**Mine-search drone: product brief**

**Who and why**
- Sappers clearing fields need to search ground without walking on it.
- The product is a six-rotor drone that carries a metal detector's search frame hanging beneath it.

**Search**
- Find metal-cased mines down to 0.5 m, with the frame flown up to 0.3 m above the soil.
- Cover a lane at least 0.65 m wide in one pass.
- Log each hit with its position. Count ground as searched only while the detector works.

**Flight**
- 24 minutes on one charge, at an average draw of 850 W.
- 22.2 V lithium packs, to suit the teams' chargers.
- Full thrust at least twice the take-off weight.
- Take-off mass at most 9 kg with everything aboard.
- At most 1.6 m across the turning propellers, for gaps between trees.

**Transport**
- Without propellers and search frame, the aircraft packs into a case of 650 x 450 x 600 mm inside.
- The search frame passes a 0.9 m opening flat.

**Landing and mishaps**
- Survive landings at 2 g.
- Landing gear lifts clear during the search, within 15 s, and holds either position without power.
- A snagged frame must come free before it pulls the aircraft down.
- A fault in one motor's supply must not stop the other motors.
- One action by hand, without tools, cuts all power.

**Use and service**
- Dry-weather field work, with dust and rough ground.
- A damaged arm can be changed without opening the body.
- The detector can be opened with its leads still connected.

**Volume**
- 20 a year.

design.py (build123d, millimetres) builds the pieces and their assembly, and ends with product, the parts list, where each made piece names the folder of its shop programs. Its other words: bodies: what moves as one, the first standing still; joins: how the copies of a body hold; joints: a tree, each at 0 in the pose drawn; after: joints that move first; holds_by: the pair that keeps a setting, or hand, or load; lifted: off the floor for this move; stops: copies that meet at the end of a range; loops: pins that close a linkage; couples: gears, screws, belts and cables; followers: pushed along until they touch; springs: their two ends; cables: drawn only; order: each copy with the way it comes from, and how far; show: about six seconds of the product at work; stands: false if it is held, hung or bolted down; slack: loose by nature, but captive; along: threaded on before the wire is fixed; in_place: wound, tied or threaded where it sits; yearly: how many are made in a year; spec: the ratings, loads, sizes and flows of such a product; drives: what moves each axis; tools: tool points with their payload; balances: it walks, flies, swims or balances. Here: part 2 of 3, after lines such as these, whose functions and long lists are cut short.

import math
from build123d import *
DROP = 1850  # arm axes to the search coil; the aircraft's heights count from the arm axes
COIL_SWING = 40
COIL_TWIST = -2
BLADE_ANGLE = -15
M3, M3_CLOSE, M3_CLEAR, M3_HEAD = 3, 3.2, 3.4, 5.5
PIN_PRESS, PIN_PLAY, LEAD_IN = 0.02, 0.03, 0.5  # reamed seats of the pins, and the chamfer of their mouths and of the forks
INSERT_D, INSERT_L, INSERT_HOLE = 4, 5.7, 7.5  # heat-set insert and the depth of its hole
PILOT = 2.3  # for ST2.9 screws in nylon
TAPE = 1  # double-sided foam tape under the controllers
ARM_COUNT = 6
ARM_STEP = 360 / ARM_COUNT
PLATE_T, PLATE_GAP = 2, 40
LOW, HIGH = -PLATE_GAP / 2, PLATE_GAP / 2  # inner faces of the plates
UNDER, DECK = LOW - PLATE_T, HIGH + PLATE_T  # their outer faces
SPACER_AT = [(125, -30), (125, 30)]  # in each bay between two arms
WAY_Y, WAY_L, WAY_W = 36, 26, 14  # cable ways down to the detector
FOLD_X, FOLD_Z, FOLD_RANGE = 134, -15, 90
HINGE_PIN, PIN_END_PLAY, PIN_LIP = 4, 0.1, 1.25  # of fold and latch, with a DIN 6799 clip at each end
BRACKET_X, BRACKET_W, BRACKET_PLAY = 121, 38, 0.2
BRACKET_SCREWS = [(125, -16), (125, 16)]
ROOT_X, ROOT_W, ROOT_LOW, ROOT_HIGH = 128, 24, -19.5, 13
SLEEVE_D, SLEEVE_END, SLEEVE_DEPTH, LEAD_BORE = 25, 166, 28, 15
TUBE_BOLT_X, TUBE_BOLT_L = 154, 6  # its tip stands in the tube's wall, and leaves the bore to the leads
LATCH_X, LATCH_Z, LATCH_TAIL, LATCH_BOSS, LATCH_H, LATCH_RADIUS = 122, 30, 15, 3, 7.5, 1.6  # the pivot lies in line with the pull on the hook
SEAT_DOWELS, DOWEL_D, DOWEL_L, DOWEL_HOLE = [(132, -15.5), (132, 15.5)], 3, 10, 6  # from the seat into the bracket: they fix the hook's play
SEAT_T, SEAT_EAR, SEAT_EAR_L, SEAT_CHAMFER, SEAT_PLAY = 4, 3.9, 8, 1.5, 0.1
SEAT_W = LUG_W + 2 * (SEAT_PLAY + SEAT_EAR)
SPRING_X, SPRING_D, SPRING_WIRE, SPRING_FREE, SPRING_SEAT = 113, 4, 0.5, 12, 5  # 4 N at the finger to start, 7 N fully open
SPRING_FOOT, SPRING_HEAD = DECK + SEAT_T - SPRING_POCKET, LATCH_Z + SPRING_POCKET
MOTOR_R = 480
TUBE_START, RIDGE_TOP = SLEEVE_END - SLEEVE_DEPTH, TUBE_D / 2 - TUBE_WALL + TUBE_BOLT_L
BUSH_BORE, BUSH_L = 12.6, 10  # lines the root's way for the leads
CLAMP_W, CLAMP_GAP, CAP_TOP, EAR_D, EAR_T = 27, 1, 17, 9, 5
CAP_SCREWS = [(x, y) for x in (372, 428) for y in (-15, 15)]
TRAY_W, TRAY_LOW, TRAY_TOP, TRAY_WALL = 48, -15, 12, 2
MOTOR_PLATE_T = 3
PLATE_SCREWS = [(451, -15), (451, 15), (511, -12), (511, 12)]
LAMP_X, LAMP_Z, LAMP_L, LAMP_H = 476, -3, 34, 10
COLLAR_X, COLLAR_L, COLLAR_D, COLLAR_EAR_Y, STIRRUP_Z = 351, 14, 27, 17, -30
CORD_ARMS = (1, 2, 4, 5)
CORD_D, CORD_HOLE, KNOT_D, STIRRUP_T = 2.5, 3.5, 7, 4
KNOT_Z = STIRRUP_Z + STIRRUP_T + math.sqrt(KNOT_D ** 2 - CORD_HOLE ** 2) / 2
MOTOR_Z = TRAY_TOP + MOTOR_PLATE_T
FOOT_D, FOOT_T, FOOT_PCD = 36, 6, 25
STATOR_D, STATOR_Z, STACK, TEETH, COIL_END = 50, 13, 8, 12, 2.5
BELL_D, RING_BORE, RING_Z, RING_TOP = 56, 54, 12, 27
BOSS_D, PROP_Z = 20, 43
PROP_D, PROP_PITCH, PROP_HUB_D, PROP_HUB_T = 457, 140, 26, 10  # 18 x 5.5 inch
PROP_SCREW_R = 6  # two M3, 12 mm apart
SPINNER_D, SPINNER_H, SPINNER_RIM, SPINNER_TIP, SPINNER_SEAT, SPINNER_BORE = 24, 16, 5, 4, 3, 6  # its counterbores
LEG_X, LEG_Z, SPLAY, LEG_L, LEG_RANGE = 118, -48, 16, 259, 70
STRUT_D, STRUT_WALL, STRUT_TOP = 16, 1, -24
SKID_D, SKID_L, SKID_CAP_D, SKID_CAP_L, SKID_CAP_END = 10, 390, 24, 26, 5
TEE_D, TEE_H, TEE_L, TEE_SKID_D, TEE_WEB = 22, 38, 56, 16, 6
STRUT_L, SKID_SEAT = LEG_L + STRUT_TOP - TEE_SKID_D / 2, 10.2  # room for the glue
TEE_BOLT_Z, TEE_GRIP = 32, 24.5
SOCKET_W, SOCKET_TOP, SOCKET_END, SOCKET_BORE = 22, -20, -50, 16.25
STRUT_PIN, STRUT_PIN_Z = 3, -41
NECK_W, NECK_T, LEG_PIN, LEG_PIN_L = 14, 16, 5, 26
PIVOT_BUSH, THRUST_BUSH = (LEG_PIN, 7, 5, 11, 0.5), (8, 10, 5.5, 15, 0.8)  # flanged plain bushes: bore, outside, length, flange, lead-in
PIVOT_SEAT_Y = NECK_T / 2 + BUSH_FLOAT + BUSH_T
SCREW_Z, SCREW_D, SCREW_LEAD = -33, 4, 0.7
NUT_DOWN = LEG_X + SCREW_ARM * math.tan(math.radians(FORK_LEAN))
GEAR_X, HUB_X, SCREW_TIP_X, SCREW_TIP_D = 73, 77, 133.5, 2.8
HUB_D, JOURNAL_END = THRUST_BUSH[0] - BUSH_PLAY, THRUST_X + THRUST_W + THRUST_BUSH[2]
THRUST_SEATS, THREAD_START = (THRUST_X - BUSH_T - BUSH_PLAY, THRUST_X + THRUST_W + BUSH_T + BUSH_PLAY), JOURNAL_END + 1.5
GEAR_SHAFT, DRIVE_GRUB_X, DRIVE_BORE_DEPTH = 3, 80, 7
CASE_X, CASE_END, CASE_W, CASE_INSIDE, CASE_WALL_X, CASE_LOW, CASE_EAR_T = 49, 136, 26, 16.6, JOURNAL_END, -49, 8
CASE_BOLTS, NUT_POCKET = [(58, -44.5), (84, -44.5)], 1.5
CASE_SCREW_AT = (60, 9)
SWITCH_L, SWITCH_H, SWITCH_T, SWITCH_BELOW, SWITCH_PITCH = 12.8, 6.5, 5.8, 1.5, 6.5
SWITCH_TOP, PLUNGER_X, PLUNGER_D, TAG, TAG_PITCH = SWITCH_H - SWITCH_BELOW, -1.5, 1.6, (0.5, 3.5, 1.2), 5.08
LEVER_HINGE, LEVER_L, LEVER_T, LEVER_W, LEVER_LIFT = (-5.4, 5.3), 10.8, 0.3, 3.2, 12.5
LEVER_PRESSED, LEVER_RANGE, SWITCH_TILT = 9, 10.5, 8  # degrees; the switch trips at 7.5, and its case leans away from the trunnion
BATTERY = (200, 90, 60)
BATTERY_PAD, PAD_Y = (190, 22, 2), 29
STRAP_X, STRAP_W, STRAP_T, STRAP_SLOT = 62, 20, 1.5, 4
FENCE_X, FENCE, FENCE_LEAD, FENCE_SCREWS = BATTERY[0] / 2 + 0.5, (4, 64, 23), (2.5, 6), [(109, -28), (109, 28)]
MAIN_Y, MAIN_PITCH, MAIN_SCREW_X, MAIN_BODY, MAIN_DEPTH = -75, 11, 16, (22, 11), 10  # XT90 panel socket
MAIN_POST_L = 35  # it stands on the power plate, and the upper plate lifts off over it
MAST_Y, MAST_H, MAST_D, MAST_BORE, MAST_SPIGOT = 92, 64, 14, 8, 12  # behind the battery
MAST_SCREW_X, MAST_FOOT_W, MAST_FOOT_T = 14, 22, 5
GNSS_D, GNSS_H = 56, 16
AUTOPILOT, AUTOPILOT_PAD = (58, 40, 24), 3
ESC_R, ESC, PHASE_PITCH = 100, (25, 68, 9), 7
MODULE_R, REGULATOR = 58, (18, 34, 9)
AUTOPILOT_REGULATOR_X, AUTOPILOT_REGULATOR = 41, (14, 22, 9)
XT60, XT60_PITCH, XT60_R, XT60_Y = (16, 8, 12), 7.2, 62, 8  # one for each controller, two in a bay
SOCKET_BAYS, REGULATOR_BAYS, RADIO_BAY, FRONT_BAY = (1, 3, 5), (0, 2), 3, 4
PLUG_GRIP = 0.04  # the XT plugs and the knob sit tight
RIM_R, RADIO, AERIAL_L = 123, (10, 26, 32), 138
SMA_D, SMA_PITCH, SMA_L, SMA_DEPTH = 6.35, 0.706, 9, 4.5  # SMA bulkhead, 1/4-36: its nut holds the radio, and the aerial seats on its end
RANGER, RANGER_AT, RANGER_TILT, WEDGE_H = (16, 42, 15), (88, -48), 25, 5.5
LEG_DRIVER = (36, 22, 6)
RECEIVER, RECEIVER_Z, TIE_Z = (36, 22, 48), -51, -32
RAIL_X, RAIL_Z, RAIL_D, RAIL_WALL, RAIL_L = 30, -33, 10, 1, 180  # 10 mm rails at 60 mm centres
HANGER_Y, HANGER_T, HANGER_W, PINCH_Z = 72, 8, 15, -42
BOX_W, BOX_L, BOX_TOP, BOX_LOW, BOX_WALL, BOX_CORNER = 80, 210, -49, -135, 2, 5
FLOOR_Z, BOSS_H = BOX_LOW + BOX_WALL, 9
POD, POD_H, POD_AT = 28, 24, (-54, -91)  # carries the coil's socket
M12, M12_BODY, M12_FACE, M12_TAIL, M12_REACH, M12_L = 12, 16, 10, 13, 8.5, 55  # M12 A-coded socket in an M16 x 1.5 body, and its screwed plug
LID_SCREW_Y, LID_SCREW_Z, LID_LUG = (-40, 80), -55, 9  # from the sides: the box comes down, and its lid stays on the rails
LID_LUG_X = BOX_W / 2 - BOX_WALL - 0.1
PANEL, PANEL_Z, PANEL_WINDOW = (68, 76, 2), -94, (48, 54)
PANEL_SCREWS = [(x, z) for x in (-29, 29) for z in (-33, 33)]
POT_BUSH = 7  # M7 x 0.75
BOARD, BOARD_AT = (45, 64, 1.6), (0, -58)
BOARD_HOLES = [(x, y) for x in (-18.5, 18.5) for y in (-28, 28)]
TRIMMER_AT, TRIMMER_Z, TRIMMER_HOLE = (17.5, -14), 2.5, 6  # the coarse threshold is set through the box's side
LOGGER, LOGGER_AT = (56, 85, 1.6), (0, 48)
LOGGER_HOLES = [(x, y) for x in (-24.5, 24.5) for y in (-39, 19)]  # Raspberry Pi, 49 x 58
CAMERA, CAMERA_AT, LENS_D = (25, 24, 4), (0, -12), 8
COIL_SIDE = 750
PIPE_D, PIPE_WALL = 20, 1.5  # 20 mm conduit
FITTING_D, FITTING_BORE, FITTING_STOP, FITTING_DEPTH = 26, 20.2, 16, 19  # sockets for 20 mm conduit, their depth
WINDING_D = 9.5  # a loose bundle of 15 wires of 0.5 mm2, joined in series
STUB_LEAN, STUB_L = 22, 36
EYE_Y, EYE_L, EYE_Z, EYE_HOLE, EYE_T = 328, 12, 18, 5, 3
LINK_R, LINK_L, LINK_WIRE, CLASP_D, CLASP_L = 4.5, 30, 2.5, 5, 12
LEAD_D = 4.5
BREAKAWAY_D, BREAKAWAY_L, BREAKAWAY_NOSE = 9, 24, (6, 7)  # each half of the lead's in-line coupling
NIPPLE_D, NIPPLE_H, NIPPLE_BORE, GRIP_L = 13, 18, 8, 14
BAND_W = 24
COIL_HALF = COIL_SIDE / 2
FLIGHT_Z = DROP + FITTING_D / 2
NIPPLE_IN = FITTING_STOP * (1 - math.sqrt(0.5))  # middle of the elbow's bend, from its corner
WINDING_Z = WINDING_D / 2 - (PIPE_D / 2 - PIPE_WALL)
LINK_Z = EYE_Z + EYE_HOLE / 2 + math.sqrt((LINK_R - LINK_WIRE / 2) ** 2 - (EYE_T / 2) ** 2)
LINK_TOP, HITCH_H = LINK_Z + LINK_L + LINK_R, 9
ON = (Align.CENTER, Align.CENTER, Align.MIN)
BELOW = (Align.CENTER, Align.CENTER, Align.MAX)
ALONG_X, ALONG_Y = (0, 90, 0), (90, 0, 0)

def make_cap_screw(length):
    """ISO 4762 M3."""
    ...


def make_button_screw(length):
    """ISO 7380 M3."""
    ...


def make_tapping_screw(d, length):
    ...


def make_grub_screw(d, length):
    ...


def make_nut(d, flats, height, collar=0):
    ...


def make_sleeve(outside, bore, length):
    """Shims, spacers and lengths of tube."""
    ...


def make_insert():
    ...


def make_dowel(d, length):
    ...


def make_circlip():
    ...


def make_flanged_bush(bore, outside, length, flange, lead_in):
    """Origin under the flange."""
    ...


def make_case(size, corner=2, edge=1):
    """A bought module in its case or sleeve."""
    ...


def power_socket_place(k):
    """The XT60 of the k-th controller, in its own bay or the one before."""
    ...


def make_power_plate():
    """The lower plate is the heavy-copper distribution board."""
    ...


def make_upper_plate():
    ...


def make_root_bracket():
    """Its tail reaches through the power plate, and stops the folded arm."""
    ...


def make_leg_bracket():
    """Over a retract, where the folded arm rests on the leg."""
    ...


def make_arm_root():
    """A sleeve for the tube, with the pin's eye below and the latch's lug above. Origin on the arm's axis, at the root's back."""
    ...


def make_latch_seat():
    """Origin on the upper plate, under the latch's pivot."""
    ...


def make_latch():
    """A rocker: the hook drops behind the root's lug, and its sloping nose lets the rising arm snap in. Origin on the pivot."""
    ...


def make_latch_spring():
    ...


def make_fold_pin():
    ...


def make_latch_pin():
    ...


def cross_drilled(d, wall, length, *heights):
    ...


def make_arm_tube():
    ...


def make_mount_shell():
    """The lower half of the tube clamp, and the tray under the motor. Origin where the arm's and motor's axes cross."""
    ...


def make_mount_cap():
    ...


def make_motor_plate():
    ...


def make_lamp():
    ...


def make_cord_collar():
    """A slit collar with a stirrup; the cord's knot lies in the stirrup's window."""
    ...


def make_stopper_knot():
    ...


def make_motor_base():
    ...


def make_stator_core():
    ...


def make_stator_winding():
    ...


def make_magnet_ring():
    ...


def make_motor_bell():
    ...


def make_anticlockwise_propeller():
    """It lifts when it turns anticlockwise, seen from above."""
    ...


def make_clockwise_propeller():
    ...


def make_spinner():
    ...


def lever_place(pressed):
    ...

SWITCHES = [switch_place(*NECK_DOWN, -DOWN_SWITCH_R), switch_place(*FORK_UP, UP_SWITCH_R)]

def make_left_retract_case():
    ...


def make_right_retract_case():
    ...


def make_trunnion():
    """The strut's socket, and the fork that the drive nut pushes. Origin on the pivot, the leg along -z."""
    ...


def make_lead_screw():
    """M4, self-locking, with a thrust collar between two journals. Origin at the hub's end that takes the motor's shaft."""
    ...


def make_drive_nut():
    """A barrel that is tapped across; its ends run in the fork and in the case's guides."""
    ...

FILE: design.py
def make_gear_motor():
    """N20, with its front at the origin."""
    with BuildPart() as motor:
        Box(12, 10, 1.5, align=BELOW)
        with Locations((0, 0, -8)):
            Box(12, 10, 1, align=BELOW)
        with Locations((4.9, -3.9, -0.5), (-4.9, 3.9, -0.5)):
            Cylinder(1, 8, align=BELOW)
        with Locations((-1.8, -1.8, -8.2)):
            Cylinder(2.9, 3.2, align=ON)
        Cylinder(2, 0.8, align=ON)
        Cylinder(1.53, 4, mode=Mode.SUBTRACT)
        with BuildSketch(Plane.XY.offset(-9)):
            Circle(6)
            Rectangle(13, 10, mode=Mode.INTERSECT)
        extrude(amount=-15)
        with Locations((0, 0, -24)):
            Cylinder(2.5, 1, align=BELOW)
            with GridLocations(8, 0, 2, 1):
                Box(0.4, 1.8, 3, align=BELOW)
    return motor.part


def make_gear_shaft():
    with BuildPart() as shaft:
        with Locations((0, 0, -4.5)):
            Cylinder(GEAR_SHAFT / 2, 14.5, align=ON)
            Cylinder(3.6, 2.8, align=ON)
        with Locations((0, 1, 1)):
            Box(3, 3, 10, align=(Align.CENTER, Align.MIN, Align.MIN), mode=Mode.SUBTRACT)
    return shaft.part


def make_switch_case():
    """Origin on a broad side, between its mounting holes."""
    with BuildPart() as case:
        with Locations((0, -SWITCH_BELOW, 0)):
            Box(SWITCH_L, SWITCH_H, SWITCH_T, align=(Align.CENTER, Align.MIN, Align.MIN))
        chamfer(case.edges().filter_by(Axis.Z), 0.4)
        with GridLocations(SWITCH_PITCH, 0, 2, 1):
            Hole(1)
        with Locations((PLUNGER_X, SWITCH_TOP - 1.4, SWITCH_T / 2)):
            Box(PLUNGER_D + 0.9, 2.8, PLUNGER_D + 0.1, mode=Mode.SUBTRACT)  # the plunger's guide
        with Locations((*LEVER_HINGE, SWITCH_T / 2)):
            Cylinder(0.65, LEVER_W + 0.2, mode=Mode.SUBTRACT)  # groove for the lever's hinge
        with BuildSketch(Plane.XY.offset(SWITCH_T - 1.2)), Locations((0, SWITCH_TOP - SWITCH_H / 2)):  # joint of case and cover
            Rectangle(SWITCH_L, SWITCH_H)
            Rectangle(SWITCH_L - 0.4, SWITCH_H - 0.4, mode=Mode.SUBTRACT)
        extrude(amount=0.15, mode=Mode.SUBTRACT)
    return case.part


def make_switch_lever():
    """At rest, with the plunger that follows it."""
    under, foot = LEVER_HINGE[1] + (PLUNGER_X - LEVER_HINGE[0]) * math.tan(math.radians(LEVER_LIFT)) - 0.1, SWITCH_TOP - 1
    with BuildPart() as lever:
        with Locations(Pos(0, 0, SWITCH_T / 2) * lever_place(0)):
            Cylinder(0.6, LEVER_W)
            Box(LEVER_L, LEVER_T, LEVER_W, align=(Align.MIN, Align.CENTER, Align.CENTER))
        with Locations((PLUNGER_X, (under + foot) / 2, SWITCH_T / 2)):
            Cylinder(PLUNGER_D / 2, under - foot, rotation=ALONG_Y)
    return lever.part


def make_switch_tags():
    with BuildPart() as tags:
        with Locations((0, -SWITCH_BELOW, SWITCH_T / 2)), GridLocations(TAG_PITCH, 0, 3, 1):
            Box(*TAG, align=(Align.CENTER, Align.MAX, Align.CENTER))
    return tags.part


def make_strut():
    return cross_drilled(STRUT_D, STRUT_WALL, STRUT_L, TEE_BOLT_Z - TEE_SKID_D / 2, STRUT_L + STRUT_PIN_Z - STRUT_TOP)


def make_skid():
    return make_sleeve(SKID_D, SKID_D - 2 * STRUT_WALL, SKID_L)


def make_tee():
    """The skid is bonded through it, and the strut bolted into it. Origin where their axes cross."""
    with BuildPart() as tee:
        Cylinder(TEE_D / 2, TEE_H, align=ON)
        Cylinder(TEE_SKID_D / 2, TEE_L, rotation=ALONG_Y)
        Cone(TEE_SKID_D / 4, TEE_D / 2, TEE_SKID_D / 2 - 2, align=BELOW)  # runs out within the barrel, so that the rubber caps meet the ground
        with BuildSketch(Plane.YZ):
            Polygon((-TEE_L / 2 + 2, 0), (TEE_L / 2 - 2, 0), (TEE_L / 2 - 2, 7), (TEE_D / 2 - 2, TEE_BOLT_Z - 5), (2 - TEE_D / 2, TEE_BOLT_Z - 5), (2 - TEE_L / 2, 7), align=None)
        extrude(amount=TEE_WEB / 2, both=True)
        with Locations(Plane.XZ), Locations((0, TEE_BOLT_Z)):
            Cylinder(4, TEE_GRIP)
            Hole(M3_CLEAR / 2)
        with Locations((0, 0, TEE_SKID_D / 2)):
            Cylinder(SOCKET_BORE / 2, TEE_H, align=ON, mode=Mode.SUBTRACT)
        Cylinder(SKID_SEAT / 2, TEE_L, rotation=ALONG_Y, mode=Mode.SUBTRACT)
    return tee.part


def make_skid_cap():
    with BuildPart() as cap:
        with Locations((0, 0, SKID_CAP_END)):
            Cylinder(SKID_CAP_D / 2, SKID_CAP_L, align=BELOW)
        fillet(cap.edges().filter_by(GeomType.CIRCLE), 4)
        Cylinder(SKID_D / 2 - 0.15, SKID_CAP_L, align=BELOW, mode=Mode.SUBTRACT)
    return cap.part


def make_band(length, width, height, thickness, corner):
    """A strap or cable tie, drawn tight round length by width."""
    with BuildPart() as band:
        with BuildSketch():
            RectangleRounded(length + 2 * thickness, width + 2 * thickness, corner + thickness)
            RectangleRounded(length, width, corner, mode=Mode.SUBTRACT)
        extrude(amount=height / 2, both=True)
    return band.part


def make_cable_tie(length):
    with BuildPart() as tie:
        add(make_band(length, SOCKET_W, 4.8, 1.3, 0.1))
        with Locations((0, SOCKET_W / 2 + 0.5, 0)):
            Box(8, 5, 7.9, align=(Align.CENTER, Align.MIN, Align.CENTER))
    return tie.part


# ================================================================ battery and avionics
def make_battery():
    with BuildPart() as battery:
        Box(*BATTERY, align=ON)
        fillet(battery.edges(), 4)
    return battery.part


def make_battery_strap():
    """Round the battery, and through the upper plate. Origin at the plate's underside."""
    height = PLATE_T + BATTERY_PAD[2] + BATTERY[2]
    with BuildPart() as strap:
        for grow, mode in ((STRAP_T, Mode.ADD), (0, Mode.SUBTRACT)):
            with BuildSketch(Plane.YZ) as loop:
                with Locations((0, height / 2)):
                    Rectangle(BATTERY[1] + 2 * grow, height + 2 * grow)
                fillet(loop.vertices().group_by(Axis.Y)[-1], 4 + grow)
                fillet(loop.vertices().group_by(Axis.Y)[0], 1 + grow)
            extrude(amount=STRAP_W / 2, both=True, mode=mode)
    return strap.part


def make_battery_pad():
    return make_case(BATTERY_PAD, 6, 0)


def make_battery_fence():
    """Leads the pack's end down to its place, and stands taller than the latch behind it"""
    thick, width, height = FENCE
    with BuildPart() as fence:
        with BuildSketch(Plane.XZ):
            Polygon((0, 0), (thick, 0), (thick, height), (FENCE_LEAD[0], height), (0, height - FENCE_LEAD[1]), align=None)
        extrude(amount=width / 2, both=True)
        with Locations(*[(x - FENCE_X, y) for x, y in FENCE_SCREWS]):
            Cylinder(INSERT_D, INSERT_HOLE + 1.5, align=ON)
            Box(FENCE_SCREWS[0][0] - FENCE_X, 2 * INSERT_D, INSERT_HOLE + 1.5, align=(Align.MAX, Align.CENTER, Align.MIN))
            Cylinder(INSERT_D / 2, INSERT_HOLE, align=ON, mode=Mode.SUBTRACT)
    return fence.part


def make_autopilot_pad():
    return make_case((AUTOPILOT[0] - 4, AUTOPILOT[1] - 4, AUTOPILOT_PAD), 4, 0)


def make_controller_pad():
    return make_case((ESC[0] - 3, ESC[1] - 18, TAPE), 3, 0)


def make_autopilot():
    with BuildPart() as autopilot:
        add(make_case((AUTOPILOT[0], AUTOPILOT[1], 10), 3))  # carrier
        add(make_case((38, 38, AUTOPILOT[2]), 4))  # the cube with the three inertial units
    return autopilot.part


def make_main_socket():
    """Its flange lies under the upper plate. Origin on that plate's top."""
    with BuildPart() as socket:
        with BuildSketch(Plane.XY.offset(-PLATE_T)):
            SlotCenterToCenter(2 * MAIN_SCREW_X, 15)
        extrude(amount=MAIN_POST_L - PLATE_GAP)
        with BuildSketch():
            RectangleRounded(*MAIN_BODY, 2)
        extrude(amount=MAIN_DEPTH, both=True)
        chamfer(socket.edges().group_by(Axis.Z)[-1], LEAD_IN)
        with BuildSketch():
            RectangleRounded(MAIN_BODY[0] - 3, MAIN_BODY[1] - 3, 1)
        extrude(amount=MAIN_DEPTH, mode=Mode.SUBTRACT)
        with GridLocations(2 * MAIN_SCREW_X, 0, 2, 1):
            Hole(M3_CLOSE / 2)
    return socket.part


def make_plug(length, width, depth, grip):
    """The cable half of an XT connector."""
    with BuildPart() as plug:
        add(make_case((length, width, grip), 2, 1))
        with BuildSketch():
            RectangleRounded(length - 3 + PLUG_GRIP, width - 3 + PLUG_GRIP, 1)
        extrude(amount=-depth)
    return plug.part


def make_power_socket():
    with BuildPart() as socket:
        add(make_case(XT60, 2, 0))
        with BuildSketch(Plane.XY.offset(XT60[2])):
            RectangleRounded(XT60[0] - 3, XT60[1] - 3, 1)
        extrude(amount=-7, mode=Mode.SUBTRACT)
    return socket.part


def make_mast():
    """Its spigot lines the plate's hole for the lead."""
    with BuildPart() as mast:
        with BuildSketch():
            SlotCenterToCenter(2 * MAST_SCREW_X, MAST_FOOT_W)
        extrude(amount=MAST_FOOT_T)
        with BuildSketch(Plane.XZ):
            Polygon((0, 0), (9.5, 0), (9.5, MAST_FOOT_T + 1), (MAST_D / 2, 14), (MAST_D / 2, MAST_H - 9), (11, MAST_H - 2), (11, MAST_H), (0, MAST_H), align=None)
        revolve(axis=Axis.Z)
        Cylinder(MAST_SPIGOT / 2, PLATE_T + 1, align=BELOW)
        Hole(MAST_BORE / 2)
        with GridLocations(2 * MAST_SCREW_X, 0, 2, 1):
            Cylinder(M3_CLEAR / 2, MAST_FOOT_T, align=ON, mode=Mode.SUBTRACT)
    return mast.part


def make_gnss():
    with BuildPart() as gnss:
        Cylinder(GNSS_D / 2, GNSS_H, align=ON)
        fillet(gnss.edges().sort_by(Axis.Z)[-1], 8)
        with Locations((0, 0, GNSS_H)):
            Cylinder(5, 1, align=ON)  # arming button
    return gnss.part


def make_radio():
    with BuildPart() as radio:
        add(make_case(RADIO))
        Cylinder(SMA_D / 2, SMA_L, align=BELOW)
    return radio.part


def make_aerial():
    with BuildPart() as aerial:
        with BuildSketch(Plane.XZ) as half:
            Polygon((0, -SMA_DEPTH), (0, -AERIAL_L), (4, -AERIAL_L), (5, -40), (5.5, -38), (5.5, 0), (SMA_D / 2, 0), (SMA_D / 2, -SMA_DEPTH), align=None)
            fillet(half.vertices().group_by(Axis.Y)[0].sort_by(Axis.X)[-1], 3)
        revolve(axis=Axis.Z)
    return aerial.part


def make_rangefinder():
    """Looks along +z."""
    with BuildPart() as ranger:
        add(make_case(RANGER, 3))
        with Locations((0, 0, RANGER[2])), GridLocations(0, 17, 1, 2):
            Hole(5.5, 1.5)
    return ranger.part


def make_rangefinder_wedge():
    """Aims the height's beam ahead, past the swinging frame. Origin on the plate's underside."""
    edge = Vector(RANGER[0] / 2, 0).rotate(Axis.Z, RANGER_TILT)
    with BuildPart() as wedge:
        with BuildSketch(Plane.YZ):
            Polygon((-edge.X, 0), (-edge.X, edge.Y - WEDGE_H), (edge.X, -edge.Y - WEDGE_H), (edge.X, 0), align=None)
        extrude(amount=RANGER[1] / 2, both=True)
        fillet(wedge.edges().filter_by(Axis.Z), 2)
    return wedge.part


# ================================================================ detector
def make_rail():
    return make_sleeve(RAIL_D, RAIL_D - 2 * RAIL_WALL, RAIL_L)


def make_rail_hanger():
    """A slit clamp. Origin on the rail's axis."""
    with BuildPart() as hanger:
        with BuildSketch(Plane.XZ) as face:
            with Locations((0, UNDER - RAIL_Z)):
                Rectangle(HANGER_W, UNDER - PINCH_Z + 4, align=(Align.CENTER, Align.MAX))
            fillet(face.vertices().group_by(Axis.Y)[0], 1)
            Circle(RAIL_D / 2, mode=Mode.SUBTRACT)
            Rectangle(1.5, HANGER_W, align=(Align.CENTER, Align.MAX), mode=Mode.SUBTRACT)
        extrude(amount=HANGER_T / 2, both=True)
        with Locations((0, 0, UNDER - RAIL_Z)):
            Hole(INSERT_D / 2, INSERT_HOLE)
        with Locations(Plane.YZ), Locations((0, PINCH_Z - RAIL_Z)):
            Hole(M3_CLEAR / 2)
    return hanger.part


def box_outline(inset=0.0, pod=True):
    with BuildSketch() as outline:
        RectangleRounded(BOX_W - 2 * inset, BOX_L - 2 * inset, BOX_CORNER - inset)
        if pod:
            with Locations((POD_AT[0] + BOX_CORNER, POD_AT[1])):
                RectangleRounded(POD + 2 * BOX_CORNER - 2 * inset, POD - 2 * inset, BOX_CORNER - inset)
    return outline.sketch


def make_detector_box():
    """Origin in the middle of its underside."""
    height = BOX_TOP - BOX_LOW
    front = Plane((0, -BOX_L / 2, PANEL_Z - BOX_LOW), x_dir=(1, 0, 0), z_dir=(0, -1, 0))
    with BuildPart() as box:
        extrude(box_outline(pod=False), height)
        extrude(Pos(0, 0, height) * box_outline(), -POD_H)
        fillet(box.edges().group_by(Axis.Z)[0], 2)
        extrude(Pos(0, 0, BOX_WALL) * box_outline(BOX_WALL, pod=False), height, mode=Mode.SUBTRACT)
        extrude(Pos(0, 0, height) * box_outline(BOX_WALL), BOX_WALL - POD_H, mode=Mode.SUBTRACT)
        with Locations(Plane.YZ), Locations(*[(y, LID_SCREW_Z - BOX_LOW) for y in LID_SCREW_Y]):
            Hole(M3_CLEAR / 2)
        for at, holes, pilot in ((BOARD_AT, BOARD_HOLES, PILOT), (LOGGER_AT, LOGGER_HOLES, 1.7)):
            with Locations((*at, BOX_WALL + BOSS_H)), Locations(*holes):
                Cylinder(3.2, BOSS_H, align=BELOW)
                Hole(pilot / 2, BOSS_H)
        with Locations(front):
            Box(*PANEL_WINDOW, BOX_WALL, align=BELOW, mode=Mode.SUBTRACT)
            with Locations(*PANEL_SCREWS):
                Cylinder(3.3, 9, align=BELOW)
                Hole(PILOT / 2, 9)
        with Locations((*POD_AT, height - POD_H)):
            Cylinder(M12_BODY / 2 + 0.1, BOX_WALL, align=ON, mode=Mode.SUBTRACT)
        with Locations(Plane.YZ.offset(BOX_W / 2)), Locations((BOARD_AT[1] + TRIMMER_AT[1], BOX_WALL + BOSS_H + BOARD[2] + TRIMMER_Z)):
            Hole(TRIMMER_HOLE / 2, BOX_WALL)
        with Locations(CAMERA_AT):
            Cylinder(LENS_D / 2 + 0.3, BOX_WALL, align=ON, mode=Mode.SUBTRACT)
        with BuildSketch(Plane.XZ.offset(-BOX_L / 2)), Locations((0, 35)), GridLocations(7, 0, 7, 1):  # vents in the back
            SlotOverall(36, 2.5, rotation=90)
        extrude(amount=BOX_WALL, mode=Mode.SUBTRACT)
    return box.part


def make_box_lid():
    """Its four eyes hang on the rails, between the hangers; the box is screwed to its four lugs."""
    with BuildPart() as lid:
        extrude(box_outline(), BOX_WALL)
        with BuildSketch():  # spigot
            add(box_outline(BOX_WALL + 0.3))
            add(box_outline(2 * BOX_WALL), mode=Mode.SUBTRACT)
        extrude(amount=-2)
        for y in (HANGER_T - HANGER_Y + 0.1, HANGER_Y - HANGER_T - 0.1):
            with BuildSketch(Plane.XZ.offset(y)), Locations((0, RAIL_Z - BOX_TOP)), GridLocations(2 * RAIL_X, 0, 2, 1):
                Circle(HANGER_W / 2)
                Rectangle(HANGER_W, RAIL_Z - BOX_TOP, align=(Align.CENTER, Align.MAX))
                Circle(RAIL_D / 2 + 0.1, mode=Mode.SUBTRACT)
            extrude(amount=HANGER_T / 2, both=True)
        with Locations(*[Plane((side * LID_LUG_X, y, LID_SCREW_Z - BOX_TOP), x_dir=(0, 0, 1), z_dir=(side, 0, 0)) for side in (1, -1) for y in LID_SCREW_Y]):
            Box(2 * (BOX_TOP - LID_SCREW_Z), LID_LUG, LID_LUG, align=BELOW)
            Hole(INSERT_D / 2, INSERT_HOLE)
        chamfer([e for e in lid.edges().group_by(Axis.Z)[0].filter_by(Axis.Y) if abs(e.center().X) > LID_LUG_X - 1], 1)
        with BuildSketch(), GridLocations(0, 2 * WAY_Y, 1, 2):
            SlotOverall(WAY_L, WAY_W)
        extrude(amount=BOX_WALL, mode=Mode.SUBTRACT)
    return lid.part


def make_front_panel():
    with BuildPart() as panel:
        with BuildSketch():
            RectangleRounded(PANEL[0], PANEL[1], 3)
            Circle(POT_BUSH / 2 + 0.25, mode=Mode.SUBTRACT)
            with Locations(*PANEL_SCREWS):
                Circle(M3_CLEAR / 2, mode=Mode.SUBTRACT)
        extrude(amount=PANEL[2])
    return panel.part


def make_detector_board():
    with BuildPart() as board:
        add(make_case(BOARD, 2, 0))
        with Locations(*BOARD_HOLES):
            Hole(1.6)
    return board.part


def make_logger():
    with BuildPart() as logger:
        add(make_case(LOGGER, 3, 0))
        with Locations(*LOGGER_HOLES):
            Hole(1.35)
        with Locations((0, 0, LOGGER[2])):
            with Locations((0, 33)), GridLocations(18, 0, 3, 1):
                Box(15, 19, 15, align=ON)  # network and USB sockets
            with Locations((-24.5, -10)):
                Box(5, 50, 8.5, align=ON)  # pin header
            with Locations((0, -12)):
                Box(15, 15, 7, align=ON)  # processor under its heat sink
    return logger.part


def make_camera():
    with BuildPart() as camera:
        Box(*CAMERA, align=ON)
        Cylinder(LENS_D / 2, BOX_WALL, align=BELOW)
    return camera.part


def make_potentiometer():
    with BuildPart() as pot:
        Cylinder(8.25, 9, align=BELOW)
        Cylinder(POT_BUSH / 2, 6.5, align=ON)
        with Locations((0, -7, -2)), GridLocations(5, 0, 3, 1):
            Box(2, 8, 0.5, align=(Align.CENTER, Align.MAX, Align.CENTER))
        Cylinder(3.02, 6.5, align=ON, mode=Mode.SUBTRACT)
    return pot.part


def make_knob():
    with BuildPart() as knob:
        with BuildSketch():
            Circle(7.5)
            with PolarLocations(7.7, 18):
                Circle(0.7, mode=Mode.SUBTRACT)
        extrude(amount=12)
        Cylinder(3 - PLUG_GRIP / 2, 8, align=ON, mode=Mode.SUBTRACT)
    return knob.part


def make_coil_socket():
    """Mounted from the rear; the panel's back lies on z = 0."""
    with BuildPart() as socket:
        Cylinder(M12_BODY / 2, M12_FACE, align=ON)
        Cylinder(M12_BODY / 2, M12_TAIL - 4, align=BELOW)
        Cylinder(10, 3, align=BELOW)
        with BuildSketch(Plane.XY.offset(M12_FACE)):
            Circle(M12 / 2)
            Circle(4.2, mode=Mode.SUBTRACT)  # the insert with its contacts
        extrude(amount=-M12_REACH - 0.5, mode=Mode.SUBTRACT)
        with PolarLocations(2.75, 3, start_angle=0, angular_range=270):
            Cylinder(0.7, M12_TAIL, align=BELOW)  # solder cups
    return socket.part


def make_coil_plug():
    """Its ring screws into the socket, and its gland grips the lead. Origin at the ring's front."""
    with BuildPart() as plug:
        with BuildSketch(Plane.XZ):
            Polygon((4.35, 0), (M12 / 2, 0), (M12 / 2, M12_REACH), (10, M12_REACH), (10, 14), (9.5, 14), (9.5, M12_L - 10), (8.7, M12_L - 10), (8.7, M12_L), (LEAD_D / 2, M12_L), (LEAD_D / 2, M12_L - 12), (0, M12_L - 12),
                    (0, M12_REACH + 0.5), (4.35, M12_REACH + 0.5), align=None)
        revolve(axis=Axis.Z)
        with Locations((0, 0, M12_L)), PolarLocations(8.7, 12):
            Cylinder(0.7, 10, align=BELOW, mode=Mode.SUBTRACT)  # the gland nut's grip
    return plug.part


def make_breakaway_half(nose):
    """It hangs free in the lead, and so lines up with any pull before its detent lets go. Origin on the mating face."""
    with BuildPart() as half:
        Cylinder(BREAKAWAY_D / 2, BREAKAWAY_L, align=ON)
        chamfer(half.edges().sort_by(Axis.Z)[-1], 6, 1.5, reference=half.faces().filter_by(GeomType.CYLINDER)[0])
        if nose:
            Cylinder(BREAKAWAY_NOSE[0] / 2, BREAKAWAY_NOSE[1], align=BELOW)
        else:
            Cylinder(BREAKAWAY_NOSE[0] / 2, BREAKAWAY_NOSE[1], align=ON, mode=Mode.SUBTRACT)
    return half.part


# ================================================================ search coil
def pipe(between_centres):
    return make_sleeve(PIPE_D, PIPE_D - 2 * PIPE_WALL, between_centres - 2 * FITTING_STOP)


def make_side_pipe():
    return pipe(COIL_SIDE)


def make_half_pipe():
    return pipe(COIL_HALF)


def make_stub_pipe():
    return make_sleeve(PIPE_D, PIPE_D - 2 * PIPE_WALL, STUB_L)


def make_elbow():
    """Origin at the corner; the sockets open to -x and -y."""
    with BuildPart() as elbow:
        with BuildSketch(Plane.XZ.offset(FITTING_STOP)):
            Circle(FITTING_D / 2)
            Circle(PIPE_D / 2 - PIPE_WALL, mode=Mode.SUBTRACT)
        revolve(axis=Axis((-FITTING_STOP, -FITTING_STOP, 0), (0, 0, 1)), revolution_arc=90)
        for plane in (Plane.XZ.offset(FITTING_STOP), Plane((-FITTING_STOP, 0, 0), z_dir=(-1, 0, 0))):
            with BuildSketch(plane):
                Circle(FITTING_D / 2)
                Circle(FITTING_BORE / 2, mode=Mode.SUBTRACT)
            extrude(amount=FITTING_DEPTH)
    return elbow.part


def make_splice_elbow():
    """The wires are joined in series in this corner, and the lead leaves by its nipple."""
    with BuildPart() as elbow:
        add(make_elbow())
        with Locations((-NIPPLE_IN, -NIPPLE_IN, NIPPLE_H)):
            Cylinder(NIPPLE_D / 2, NIPPLE_H - PIPE_D / 2 + 1, align=BELOW)
            Hole(NIPPLE_BORE / 2, NIPPLE_H)
    return elbow.part


def make_cord_grip():
    with BuildPart() as grip:
        with BuildSketch(Plane.XZ):
            shank = NIPPLE_BORE / 2 - 0.1
            Polygon((LEAD_D / 2, -8), (shank, -8), (shank, 0), (5.5, 0), (5.5, 2), (4.5, 2), (3.2, GRIP_L), (LEAD_D / 2, GRIP_L), align=None)
        revolve(axis=Axis.Z)
    return grip.part


def make_pipe_tee():
    """The run lies along x, the branch along +y."""
    reach = FITTING_STOP + FITTING_DEPTH
    mouths = [Plane((0, 0, 0), z_dir=way) for way in ((1, 0, 0), (-1, 0, 0), (0, 1, 0))]
    with BuildPart() as tee:
        for d, mode in ((FITTING_D, Mode.ADD), (PIPE_D - 2 * PIPE_WALL, Mode.SUBTRACT)):
            Cylinder(d / 2, 2 * reach, rotation=ALONG_X, mode=mode)
            with Locations(mouths[2]):
                Cylinder(d / 2 - 0.2, reach, align=ON, mode=mode)
        with Locations(*[mouth.offset(FITTING_STOP) for mouth in mouths]):
            Cylinder(FITTING_BORE / 2, FITTING_DEPTH, align=ON, mode=Mode.SUBTRACT)
    return tee.part


def make_winding():
    with BuildPart() as winding:
        with BuildLine() as path:
            FilletPolyline((COIL_HALF, -COIL_HALF), (COIL_HALF, COIL_HALF), (-COIL_HALF, COIL_HALF), (-COIL_HALF, -COIL_HALF), radius=FITTING_STOP, close=True)
        with BuildSketch(Plane(path.wire() @ 0, z_dir=path.wire() % 0)):
            Circle(WINDING_D / 2)
        sweep()
    return winding.part


def make_cord_eye():
    """A ring on the side pipe, which runs along y."""
    with BuildPart() as eye:
        with BuildSketch(Plane.YZ) as lug:
            Rectangle(EYE_L, EYE_Z, align=(Align.CENTER, Align.MIN))
            with Locations((0, EYE_Z)):
                Circle(EYE_L / 2)
                Circle(EYE_HOLE / 2, mode=Mode.SUBTRACT)
        extrude(amount=EYE_T / 2, both=True)
        Cylinder(FITTING_D / 2, EYE_L, rotation=ALONG_Y)
        with Locations(Plane.XZ):
            Hole(FITTING_BORE / 2)
    return eye.part


def make_weak_link():
    """An elastic loop, 0.3 N/mm, that takes the snatch of a lift-off (15 N at 1 m/s). Its clasp opens if the frame snags: all four let go under the spare thrust."""
    with BuildPart() as link:
        with BuildSketch(Plane.XZ, mode=Mode.PRIVATE) as loop:
            with Locations((0, LINK_L / 2)):
                SlotCenterToCenter(LINK_L, 2 * LINK_R, rotation=90)
        path = loop.sketch.wire()
        with BuildSketch(Plane(path @ 0, z_dir=path % 0)):
            Circle(LINK_WIRE / 2)
        sweep(path=path)
        with Locations((LINK_R, 0, LINK_L / 2)):
            Cylinder(CLASP_D / 2, CLASP_L)
    return link.part


def make_hitch_knot():
    with BuildPart() as knot:
        Torus((LINK_WIRE + CORD_D) / 2 + 0.02, CORD_D / 2, rotation=ALONG_X)
        with Locations((0, 0, HITCH_H - KNOT_D / 2)):
            Sphere(KNOT_D / 2)
    return knot.part


# ================================================================ places
def facing(x, y, z, way):
    """A place whose +z points that way."""
    return Plane((x, y, z), z_dir=way).location


UP, DOWN, OUT, IN, LEFT, RIGHT = (0, 0, 1), (0, 0, -1), (1, 0, 0), (-1, 0, 0), (0, 1, 0), (0, -1, 0)
AIR = Pos(0, 0, FLIGHT_Z)
ARMS = [AIR * Rot(0, 0, ARM_STEP * k) for k in range(ARM_COUNT)]
BAYS = [arm * Rot(0, 0, ARM_STEP / 2) for arm in ARMS]
MOUNTS = [arm * Pos(MOTOR_R, 0, 0) for arm in ARMS]
MOTORS = [mount * Pos(0, 0, MOTOR_Z) for mount in MOUNTS]
BLADE_TURNS = [(BLADE_ANGLE - ARM_STEP * k + 90) % 180 - 90 for k in range(ARM_COUNT)]
ROTORS = [motor * Rot(0, 0, turn) for motor, turn in zip(MOTORS, BLADE_TURNS)]
COLLARS = [ARMS[k] * Pos(COLLAR_X, 0, 0) for k in CORD_ARMS]
LEG_ARMS = (0, 3)
RETRACTS = [ARMS[k] for k in LEG_ARMS]
LEGS = [retract * Pos(LEG_X, 0, LEG_Z) * Rot(0, -SPLAY, 0) for retract in RETRACTS]
FEET = [leg * Pos(0, 0, -LEG_L) for leg in LEGS]
DRIVES = [retract * Plane((0, 0, SCREW_Z), x_dir=UP, z_dir=OUT).location for retract in RETRACTS]  # z runs along the lead screw
END_SWITCHES = [retract * place * Pos(0, 0, -SWITCH_T / 2) for retract in RETRACTS for place in SWITCHES]
POWER_SOCKETS = [AIR * Pos(0, 0, LOW) * power_socket_place(k) for k in range(ARM_COUNT)]
FENCES = [AIR * Rot(0, 0, turn) for turn in (0, 180)]
HANGERS = [AIR * Pos(0, y, 0) * Rot(0, 0, turn) * Pos(RAIL_X, 0, RAIL_Z) for y in (-HANGER_Y, HANGER_Y) for turn in (0, 180)]
FRONT = AIR * Plane((0, -BOX_L / 2, PANEL_Z), x_dir=OUT, z_dir=RIGHT).location
BOARD_Z = FLOOR_Z + BOSS_H
COIL_SOCKET = AIR * Pos(*POD_AT, BOX_TOP - POD_H + BOX_WALL) * Rot(180, 0, 0)
COIL_PLUG = COIL_SOCKET * Pos(0, 0, M12_FACE - M12_REACH)
BREAKAWAY = AIR * facing(-36, -94, -200, (0.2, -0.05, -1))
COIL = Pos(COIL_SWING, 0, FLIGHT_Z - DROP) * Rot(0, 0, COIL_TWIST)
CORNERS = [COIL * Rot(0, 0, 90 * k) * Pos(COIL_HALF, COIL_HALF, 0) for k in range(4)]
EYES = [COIL * Pos(x * COIL_HALF, y * EYE_Y, 0) for x, y in ((1, 1), (-1, 1), (-1, -1), (1, -1))]
STUB = COIL * Rot(0, STUB_LEAN, 0)
FOLD_CLIPS, LATCH_CLIPS = ([arm * Plane((x, side * (across / 2 + PIN_END_PLAY), z), x_dir=IN, z_dir=(0, side, 0)).location for arm in ARMS for side in (1, -1)]
                           for x, z, across in ((FOLD_X, FOLD_Z, BRACKET_W), (LATCH_X, LATCH_Z, SEAT_W)))
LID_LUGS = [AIR * facing(side * LID_LUG_X, y, LID_SCREW_Z, (side, 0, 0)) for side in (1, -1) for y in LID_SCREW_Y]
HEIGHT_RANGER = AIR * Pos(*RANGER_AT, UNDER - WEDGE_H) * Rot(180 - RANGER_TILT, 0, 90)

if __name__ == "__main__":
    cap_screw = {length: make_cap_screw(length) for length in (TUBE_BOLT_L, 8, 12, 16, 20, 30)}
    button_screw = {length: make_button_screw(length) for length in (6, 8, 12)}
    lock_nut, insert = make_nut(M3, 5.5, 2.4, 1.6), make_insert()
    tapping_screw, logger_screw = make_tapping_screw(2.9, 9.5), make_tapping_screw(2.2, 6.5)
    pivot_bush, thrust_bush = make_flanged_bush(*PIVOT_BUSH), make_flanged_bush(*THRUST_BUSH)
    spacer, post, bracket, leg_bracket, fold_pin = make_sleeve(6, M3, PLATE_GAP), make_sleeve(6, M3, MAIN_POST_L), make_root_bracket(), make_leg_bracket(), make_fold_pin()
    latch_seat, latch, latch_spring, latch_pin = make_latch_seat(), make_latch(), make_latch_spring(), make_latch_pin()

    root, tube, shell, cap, motor_plate = make_arm_root(), make_arm_tube(), make_mount_shell(), make_mount_cap(), make_motor_plate()
    lamp, collar, lead_bush = make_lamp(), make_cord_collar(), make_sleeve(LEAD_BORE + 0.4, BUSH_BORE, BUSH_L)
    base, core, stator_winding, magnet_ring, bell, spinner = make_motor_base(), make_stator_core(), make_stator_winding(), make_magnet_ring(), make_motor_bell(), make_spinner()
    circlip, seat_dowel, fence = make_circlip(), make_dowel(DOWEL_D, DOWEL_L), make_battery_fence()
    left_propeller, right_propeller = make_anticlockwise_propeller(), make_clockwise_propeller()
    left_case, right_case, trunnion, leg_pin = make_left_retract_case(), make_right_retract_case(), make_trunnion(), make_dowel(LEG_PIN, LEG_PIN_L)
    lead_screw, drive_nut, drive_grub = make_lead_screw(), make_drive_nut(), make_grub_screw(2.5, 3)
    gear_motor, gear_shaft, switch, lever, tags = make_gear_motor(), make_gear_shaft(), make_switch_case(), make_switch_lever(), make_switch_tags()
    strut, strut_pin, skid, tee, skid_cap = make_strut(), make_dowel(STRUT_PIN, SOCKET_W), make_skid(), make_tee(), make_skid_cap()
    controller, controller_pad, power_socket, power_plug = make_case(ESC, 3, 2), make_controller_pad(), make_power_socket(), make_plug(XT60[0], XT60[1], 7, 8)
    rangefinder, battery_pad, strap, rail, hanger = make_rangefinder(), make_battery_pad(), make_battery_strap(), make_rail(), make_rail_hanger()
    side_pipe, half_pipe, elbow, pipe_tee = make_side_pipe(), make_half_pipe(), make_elbow(), make_pipe_tee()
    eye, link, stopper, hitch, band = make_cord_eye(), make_weak_link(), make_stopper_knot(), make_hitch_knot(), make_sleeve(PIPE_D + 2, PIPE_D, BAND_W)
    plain_arms = [arm for arm in ARMS if arm not in RETRACTS]

    assembly = Compound(children=[
        AIR * Pos(0, 0, UNDER) * make_power_plate(),  # Power plate-1
        AIR * Pos(0, 0, HIGH) * make_upper_plate(),  # Upper plate-1
        *[bay * Pos(*at, LOW) * spacer for bay in BAYS for at in SPACER_AT],  # Spacer
        *[bay * facing(*at, z, way) * button_screw[8] for z, way in ((UNDER, DOWN), (DECK, UP)) for bay in BAYS for at in SPACER_AT],  # Spacer screw
        *[arm * Pos(FOLD_X, 0, FOLD_Z) * bracket for arm in plain_arms],  # Root bracket
        *[arm * Pos(FOLD_X, 0, FOLD_Z) * leg_bracket for arm in RETRACTS],  # Leg bracket
        *[arm * facing(*at, UNDER, DOWN) * button_screw[8] for arm in plain_arms for at in BRACKET_SCREWS],  # Bracket screw
        *[arm * facing(FOLD_X, 0, FOLD_Z, LEFT) * fold_pin for arm in ARMS],  # Fold pin
        *[place * circlip for place in FOLD_CLIPS],  # Fold clip
        *[arm * Pos(LATCH_X, 0, DECK) * latch_seat for arm in ARMS],  # Latch seat
        *[arm * facing(*at, DECK + SEAT_T, DOWN) * seat_dowel for arm in ARMS for at in SEAT_DOWELS],  # Seat dowel
        *[arm * Pos(*at, DECK + SEAT_T) * button_screw[12] for arm in ARMS for at in BRACKET_SCREWS],  # Seat screw
        *[arm * Pos(LATCH_X, 0, LATCH_Z) * latch for arm in ARMS],  # Latch
        *[arm * Pos(SPRING_X, 0, SPRING_FOOT) * latch_spring for arm in ARMS],  # Latch spring
        *[arm * facing(LATCH_X, 0, LATCH_Z, LEFT) * latch_pin for arm in ARMS],  # Latch pin
        *[place * circlip for place in LATCH_CLIPS],  # Latch clip
        *[arm * Pos(ROOT_X, 0, 0) * root for arm in ARMS],  # Arm root
        *[arm * facing(ROOT_X, 0, 0, OUT) * lead_bush for arm in ARMS],  # Lead grommet
        *[arm * Pos(TUBE_START, 0, 0) * Rot(*ALONG_X) * tube for arm in ARMS],  # Arm tube
        *[arm * Pos(TUBE_BOLT_X, 0, RIDGE_TOP) * cap_screw[TUBE_BOLT_L] for arm in ARMS],  # Tube bolt
        *[mount * shell for mount in MOUNTS],  # Mount shell
        *[mount * cap for mount in MOUNTS],  # Mount cap
        *[arm * Pos(*at, -CLAMP_GAP / 2) * insert for arm in ARMS for at in CAP_SCREWS],  # Cap insert
        *[arm * Pos(*at, CLAMP_GAP / 2 + EAR_T) * cap_screw[12] for arm in ARMS for at in CAP_SCREWS],  # Cap screw
        *[mount * Pos(0, 0, TRAY_TOP) * motor_plate for mount in MOUNTS],  # Motor plate
        *[arm * Pos(*at, TRAY_TOP) * insert for arm in ARMS for at in PLATE_SCREWS],  # Plate insert
        *[arm * Pos(*at, MOTOR_Z) * cap_screw[8] for arm in ARMS for at in PLATE_SCREWS],  # Plate screw
        *[arm * Pos(LAMP_X, 0, LAMP_Z) * lamp for arm in ARMS],  # Lamp
        *[place * collar for place in COLLARS],  # Cord collar
        *[place * Pos(0, COLLAR_EAR_Y, EAR_T) * cap_screw[16] for place in COLLARS],  # Collar screw
        *[place * facing(0, COLLAR_EAR_Y, -EAR_T, DOWN) * lock_nut for place in COLLARS],  # Collar nut
        *[place * Pos(0, 0, KNOT_Z) * stopper for place in COLLARS],  # Stopper knot
        *[motor * base for motor in MOTORS],  # Motor base
        *[motor * Rot(0, 0, turn) * facing(FOOT_PCD / 2, 0, -MOTOR_PLATE_T, DOWN) * cap_screw[8] for motor in MOTORS for turn in range(45, 360, 90)],  # Motor screw
        *[motor * Pos(0, 0, STATOR_Z) * core for motor in MOTORS],  # Stator core
        *[motor * Pos(0, 0, STATOR_Z) * stator_winding for motor in MOTORS],  # Stator winding
        *[rotor * Pos(0, 0, RING_Z) * magnet_ring for rotor in ROTORS],  # Magnet ring
        *[rotor * bell for rotor in ROTORS],  # Motor bell
        *[rotor * Pos(0, 0, PROP_Z) * left_propeller for rotor in ROTORS[0::2]],  # Anticlockwise propeller
        *[rotor * Pos(0, 0, PROP_Z) * right_propeller for rotor in ROTORS[1::2]],  # Clockwise propeller
        *[rotor * Pos(0, 0, PROP_Z + PROP_HUB_T) * spinner for rotor in ROTORS],  # Spinner
        *[rotor * Pos(x, 0, PROP_Z + PROP_HUB_T + SPINNER_SEAT) * cap_screw[20] for rotor in ROTORS for x in (-PROP_SCREW_R, PROP_SCREW_R)],  # Propeller screw
        *[retract * Pos(LEG_X, 0, LEG_Z) * left_case for retract in RETRACTS],  # Left retract case
        *[retract * Pos(LEG_X, 0, LEG_Z) * right_case for retract in RETRACTS],  # Right retract case
        *[retract * facing(x, CASE_W / 2, z, LEFT) * cap_screw[30] for retract in RETRACTS for x, z in CASE_BOLTS],  # Case bolt
        *[retract * Plane((x, NUT_POCKET - CASE_W / 2, z), x_dir=OUT, z_dir=RIGHT).location * lock_nut for retract in RETRACTS for x, z in CASE_BOLTS],  # Case nut
        *[retract * Pos(CASE_SCREW_AT[0], side * CASE_SCREW_AT[1], UNDER) * insert for retract in RETRACTS for side in (1, -1)],  # Case insert
        *[retract * Pos(CASE_SCREW_AT[0], side * CASE_SCREW_AT[1], LOW) * button_screw[8] for retract in RETRACTS for side in (1, -1)],  # Case screw
        *[retract * facing(*at, UNDER - CASE_EAR_T, DOWN) * cap_screw[16] for retract in RETRACTS for at in BRACKET_SCREWS],  # Ear screw
        *[drive * Pos(0, 0, GEAR_X) * gear_motor for drive in DRIVES],  # Gear motor
        *[drive * Pos(0, 0, GEAR_X) * gear_shaft for drive in DRIVES],  # Gear shaft
        *[drive * Pos(0, 0, HUB_X) * lead_screw for drive in DRIVES],  # Lead screw
        *[drive * facing(0, HUB_D / 2, DRIVE_GRUB_X, LEFT) * drive_grub for drive in DRIVES],  # Drive grub screw
        *[drive * facing(0, 0, x, way) * thrust_bush for drive in DRIVES for x, way in zip(THRUST_SEATS, (UP, DOWN))],  # Thrust bush
        *[retract * facing(LEG_X, side * PIVOT_SEAT_Y, LEG_Z, (0, -side, 0)) * pivot_bush for retract in RETRACTS for side in (1, -1)],  # Pivot bush
        *[retract * Pos(NUT_DOWN, 0, SCREW_Z) * Rot(*ALONG_Y) * drive_nut for retract in RETRACTS],  # Drive nut
        *[place * switch for place in END_SWITCHES],  # End switch
        *[place * tags for place in END_SWITCHES],  # Switch tags
        *[place * lever_place(pressed) * lever_place(0).inverse() * lever for place, pressed in zip(END_SWITCHES, (LEVER_PRESSED, 0) * 2)],  # Switch lever
        *[leg * trunnion for leg in LEGS],  # Trunnion
        *[leg * facing(0, -LEG_PIN_L / 2, 0, LEFT) * leg_pin for leg in LEGS],  # Leg pin
        *[foot * Pos(0, 0, TEE_SKID_D / 2) * strut for foot in FEET],  # Strut
        *[leg * facing(0, -SOCKET_W / 2, STRUT_PIN_Z, LEFT) * strut_pin for leg in LEGS],  # Strut pin
        *[foot * tee for foot in FEET],  # Tee
        *[foot * facing(0, TEE_GRIP / 2, TEE_BOLT_Z, LEFT) * cap_screw[30] for foot in FEET],  # Tee bolt
        *[foot * facing(0, -TEE_GRIP / 2, TEE_BOLT_Z, RIGHT) * lock_nut for foot in FEET],  # Tee nut
        *[foot * facing(0, -SKID_L / 2, 0, LEFT) * skid for foot in FEET],  # Skid
        *[foot * facing(0, side * SKID_L / 2, 0, (0, side, 0)) * skid_cap for foot in FEET for side in (1, -1)],  # Skid cap
        LEGS[0] * Pos(-(SOCKET_W + RECEIVER[0]) / 2, 0, RECEIVER_Z - RECEIVER[2] / 2) * make_case(RECEIVER, 3, 2),  # Receiver-1
        LEGS[0] * Pos(-RECEIVER[0] / 2, 0, TIE_Z) * make_cable_tie(SOCKET_W + RECEIVER[0]),  # Receiver tie-1
        LEGS[1] * Pos(0, 0, TIE_Z) * make_cable_tie(SOCKET_W),  # Leg tie-1
        *[bay * Pos(ESC_R, 0, LOW) * controller_pad for bay in BAYS],  # Controller pad
        *[bay * Pos(ESC_R, 0, LOW + TAPE) * controller for bay in BAYS],  # Speed controller
        *[place * power_socket for place in POWER_SOCKETS],  # Power socket
        *[place * Pos(0, 0, XT60[2]) * power_plug for place in POWER_SOCKETS],  # Power plug
        BAYS[REGULATOR_BAYS[0]] * Pos(MODULE_R, 0, LOW) * make_case(REGULATOR),  # Detector regulator-1
        BAYS[REGULATOR_BAYS[1]] * Pos(MODULE_R, 0, LOW) * make_case(REGULATOR),  # Logic regulator-1
        AIR * Pos(AUTOPILOT_REGULATOR_X, 0, LOW) * make_case(AUTOPILOT_REGULATOR),  # Autopilot regulator-1
        AIR * Pos(0, 0, LOW) * make_autopilot_pad(),  # Autopilot pad-1
        AIR * Pos(0, 0, LOW + AUTOPILOT_PAD) * make_autopilot(),  # Autopilot-1
        AIR * Pos(0, 0, UNDER) * Rot(180, 0, 0) * make_case(LEG_DRIVER),  # Retract driver-1
        BAYS[RADIO_BAY] * Pos(RIM_R, 0, LOW) * make_radio(),  # Telemetry radio-1
        BAYS[RADIO_BAY] * facing(RIM_R, 0, UNDER, DOWN) * make_nut(SMA_D, 7.9, 1.8),  # Radio nut-1
        BAYS[RADIO_BAY] * Pos(RIM_R, 0, LOW - SMA_L + SMA_DEPTH) * make_aerial(),  # Aerial-1
        AIR * Pos(*RANGER_AT, UNDER) * make_rangefinder_wedge(),  # Rangefinder wedge-1
        HEIGHT_RANGER * rangefinder,  # Rangefinder-1
        BAYS[FRONT_BAY] * Pos(RIM_R - RANGER[2] / 2, 0, LOW + RANGER[0] / 2) * Rot(*ALONG_X) * rangefinder,  # Rangefinder-2
        *[AIR * Pos(0, y, DECK) * battery_pad for y in (-PAD_Y, PAD_Y)],  # Battery pad
        AIR * Pos(0, 0, DECK + BATTERY_PAD[2]) * make_battery(),  # Battery-1
        *[AIR * Pos(x, 0, HIGH) * strap for x in (-STRAP_X, STRAP_X)],  # Battery strap
        *[place * Pos(FENCE_X, 0, DECK) * fence for place in FENCES],  # Battery fence
        *[place * facing(*at, DECK, DOWN) * insert for place in FENCES for at in FENCE_SCREWS],  # Fence insert
        *[place * facing(*at, HIGH, DOWN) * button_screw[8] for place in FENCES for at in FENCE_SCREWS],  # Fence screw
        *[AIR * Pos(x, MAIN_Y, LOW) * post for x in (MAIN_SCREW_X, -MAIN_SCREW_X)],  # Socket post
        *[AIR * facing(x, MAIN_Y, UNDER, DOWN) * button_screw[8] for x in (MAIN_SCREW_X, -MAIN_SCREW_X)],  # Post screw
        AIR * Pos(0, MAIN_Y, DECK) * make_main_socket(),  # Main socket-1
        AIR * Pos(0, MAIN_Y, DECK + MAIN_DEPTH) * make_plug(*MAIN_BODY, MAIN_DEPTH, 16),  # Main plug-1
        AIR * Pos(0, MAST_Y, DECK) * make_mast(),  # Mast-1
        AIR * Pos(0, MAST_Y, DECK + MAST_H) * make_gnss(),  # Satellite receiver-1
        *[AIR * Pos(x, MAIN_Y, DECK) * cap_screw[16] for x in (MAIN_SCREW_X, -MAIN_SCREW_X)],  # Socket screw
        *[AIR * Pos(x, MAST_Y, DECK + MAST_FOOT_T) * cap_screw[12] for x in (MAST_SCREW_X, -MAST_SCREW_X)],  # Mast screw
        *[AIR * facing(x, MAST_Y, HIGH, DOWN) * lock_nut for x in (MAST_SCREW_X, -MAST_SCREW_X)],  # Deck nut
        *[place * hanger for place in HANGERS],  # Rail hanger
        *[place * Pos(0, 0, UNDER - RAIL_Z) * insert for place in HANGERS],  # Hanger insert
        *[place * Pos(0, 0, LOW - RAIL_Z) * button_screw[6] for place in HANGERS],  # Hanger screw
        *[place * facing(HANGER_W / 2, 0, PINCH_Z - RAIL_Z, OUT) * cap_screw[20] for place in HANGERS],  # Pinch screw
        *[place * facing(-HANGER_W / 2, 0, PINCH_Z - RAIL_Z, IN) * lock_nut for place in HANGERS],  # Pinch nut
        *[AIR * facing(x, -RAIL_L / 2, RAIL_Z, LEFT) * rail for x in (RAIL_X, -RAIL_X)],  # Rail
        AIR * Pos(0, 0, BOX_LOW) * make_detector_box(),  # Detector box-1
        AIR * Pos(0, 0, BOX_TOP) * make_box_lid(),  # Box lid-1
        *[place * insert for place in LID_LUGS],  # Lid insert
        *[place * Pos(0, 0, BOX_W / 2 - LID_LUG_X) * button_screw[8] for place in LID_LUGS],  # Lid screw
        FRONT * make_front_panel(),  # Front panel-1
        *[FRONT * Pos(*at, PANEL[2]) * tapping_screw for at in PANEL_SCREWS],  # Panel screw
        FRONT * make_potentiometer(),  # Threshold pot-1
        FRONT * make_dowel(6, 15),  # Pot shaft-1
        FRONT * Pos(0, 0, PANEL[2]) * make_nut(POT_BUSH, 10, 2),  # Pot nut-1
        FRONT * Pos(0, 0, 7) * make_knob(),  # Knob-1
        AIR * Pos(*BOARD_AT, BOARD_Z) * make_detector_board(),  # Detector board-1
        *[AIR * Pos(*BOARD_AT) * Pos(*at, BOARD_Z + BOARD[2]) * tapping_screw for at in BOARD_HOLES],  # Board screw
        AIR * Pos(*LOGGER_AT, BOARD_Z) * make_logger(),  # Logger-1
        *[AIR * Pos(*LOGGER_AT) * Pos(*at, BOARD_Z + LOGGER[2]) * logger_screw for at in LOGGER_HOLES],  # Logger screw
        AIR * Pos(*CAMERA_AT, FLOOR_Z) * make_camera(),  # Camera-1
        COIL_SOCKET * make_coil_socket(),  # Coil socket-1
        COIL_SOCKET * Pos(0, 0, BOX_WALL) * make_nut(M12_BODY, 19, 3),  # Coil socket nut-1
        COIL_PLUG * make_coil_plug(),  # Coil plug-1
        BREAKAWAY * Rot(180, 0, 0) * make_breakaway_half(False),  # Break-away socket-1
        BREAKAWAY * make_breakaway_half(True),  # Break-away plug-1
        CORNERS[0] * make_splice_elbow(),  # Splice elbow-1
        CORNERS[0] * Pos(-NIPPLE_IN, -NIPPLE_IN, NIPPLE_H) * make_cord_grip(),  # Cord grip-1
        *[corner * elbow for corner in CORNERS[1:]],  # Elbow
        *[COIL * facing(x, FITTING_STOP - COIL_HALF, 0, LEFT) * side_pipe for x in (COIL_HALF, -COIL_HALF)],  # Side pipe
        *[COIL * facing(side * FITTING_STOP, y, 0, (side, 0, 0)) * half_pipe for side in (1, -1) for y in (COIL_HALF, -COIL_HALF)],  # Half pipe
        *[COIL * facing(0, side * FITTING_STOP, 0, (0, side, 0)) * half_pipe for side in (1, -1)],  # Half pipe
        *[COIL * Rot(0, 0, turn) * Pos(0, -COIL_HALF, 0) * pipe_tee for turn in (180, 0)],  # Pipe tee
        STUB * Rot(0, 0, 90) * Rot(*ALONG_Y) * pipe_tee,  # Pipe tee-3
        STUB * Pos(0, 0, FITTING_STOP) * make_stub_pipe(),  # Stub pipe-1
        COIL * Pos(0, 0, WINDING_Z) * make_winding(),  # Search winding-1
        *[place * eye for place in EYES],  # Cord eye
        *[place * Pos(0, 0, LINK_Z) * link for place in EYES],  # Weak link
        *[place * Pos(0, 0, LINK_TOP) * hitch for place in EYES],  # Hitch knot
        *[COIL * facing(x, -BAND_W / 2, 0, LEFT) * band for x in (COIL_HALF, -COIL_HALF)],  # Tape band
        *[COIL * facing(x - BAND_W / 2, y, 0, OUT) * band for x in (COIL_HALF / 2, -COIL_HALF / 2) for y in (COIL_HALF, -COIL_HALF)],  # Tape band
    ])


# ================================================================ the product
def spot(place, *point):
    return (place * Pos(*point)).position


def at(place, *point):
    return [round(v, 3) for v in spot(place, *point)]


def way(place, *direction):
    return [round(v, 6) for v in spot(place, *direction) - place.position]


def copies(name, k, each=1):
    """The copies of a piece in the k-th of several like units."""
    return [f"{name}-{k * each + i + 1}" for i in range(each)]


def unit(k, counts):
    return [copy for name, each in counts.items() for copy in copies(name, k, each)]


def made(name, material, finish, **more):
    return {name: {"folder": name.lower().replace(" ", "_"), "material": material, "finish": finish, **more}}


def bought(name, what, material=None, finish=None, grams=None, **more):
    given = {"material": material, "finish": finish, "grams": grams, **more}
    return {name: {"bought": what, **{key: value for key, value in given.items() if value is not None}}}


def thread(d, pitch, start, end, male=False):
    return {"male": male, "d": d, "pitch": pitch, "from": list(start), "to": list(end)}


def put(what, place=AIR, direction=UP, travel=30, **more):
    return {"put": [what] if isinstance(what, str) else what, "from": way(place, *direction), "travel": travel, **more}


def first(what):
    return {"put": [what]}


def group(name, *steps):
    return {"group": name, "steps": list(steps)}
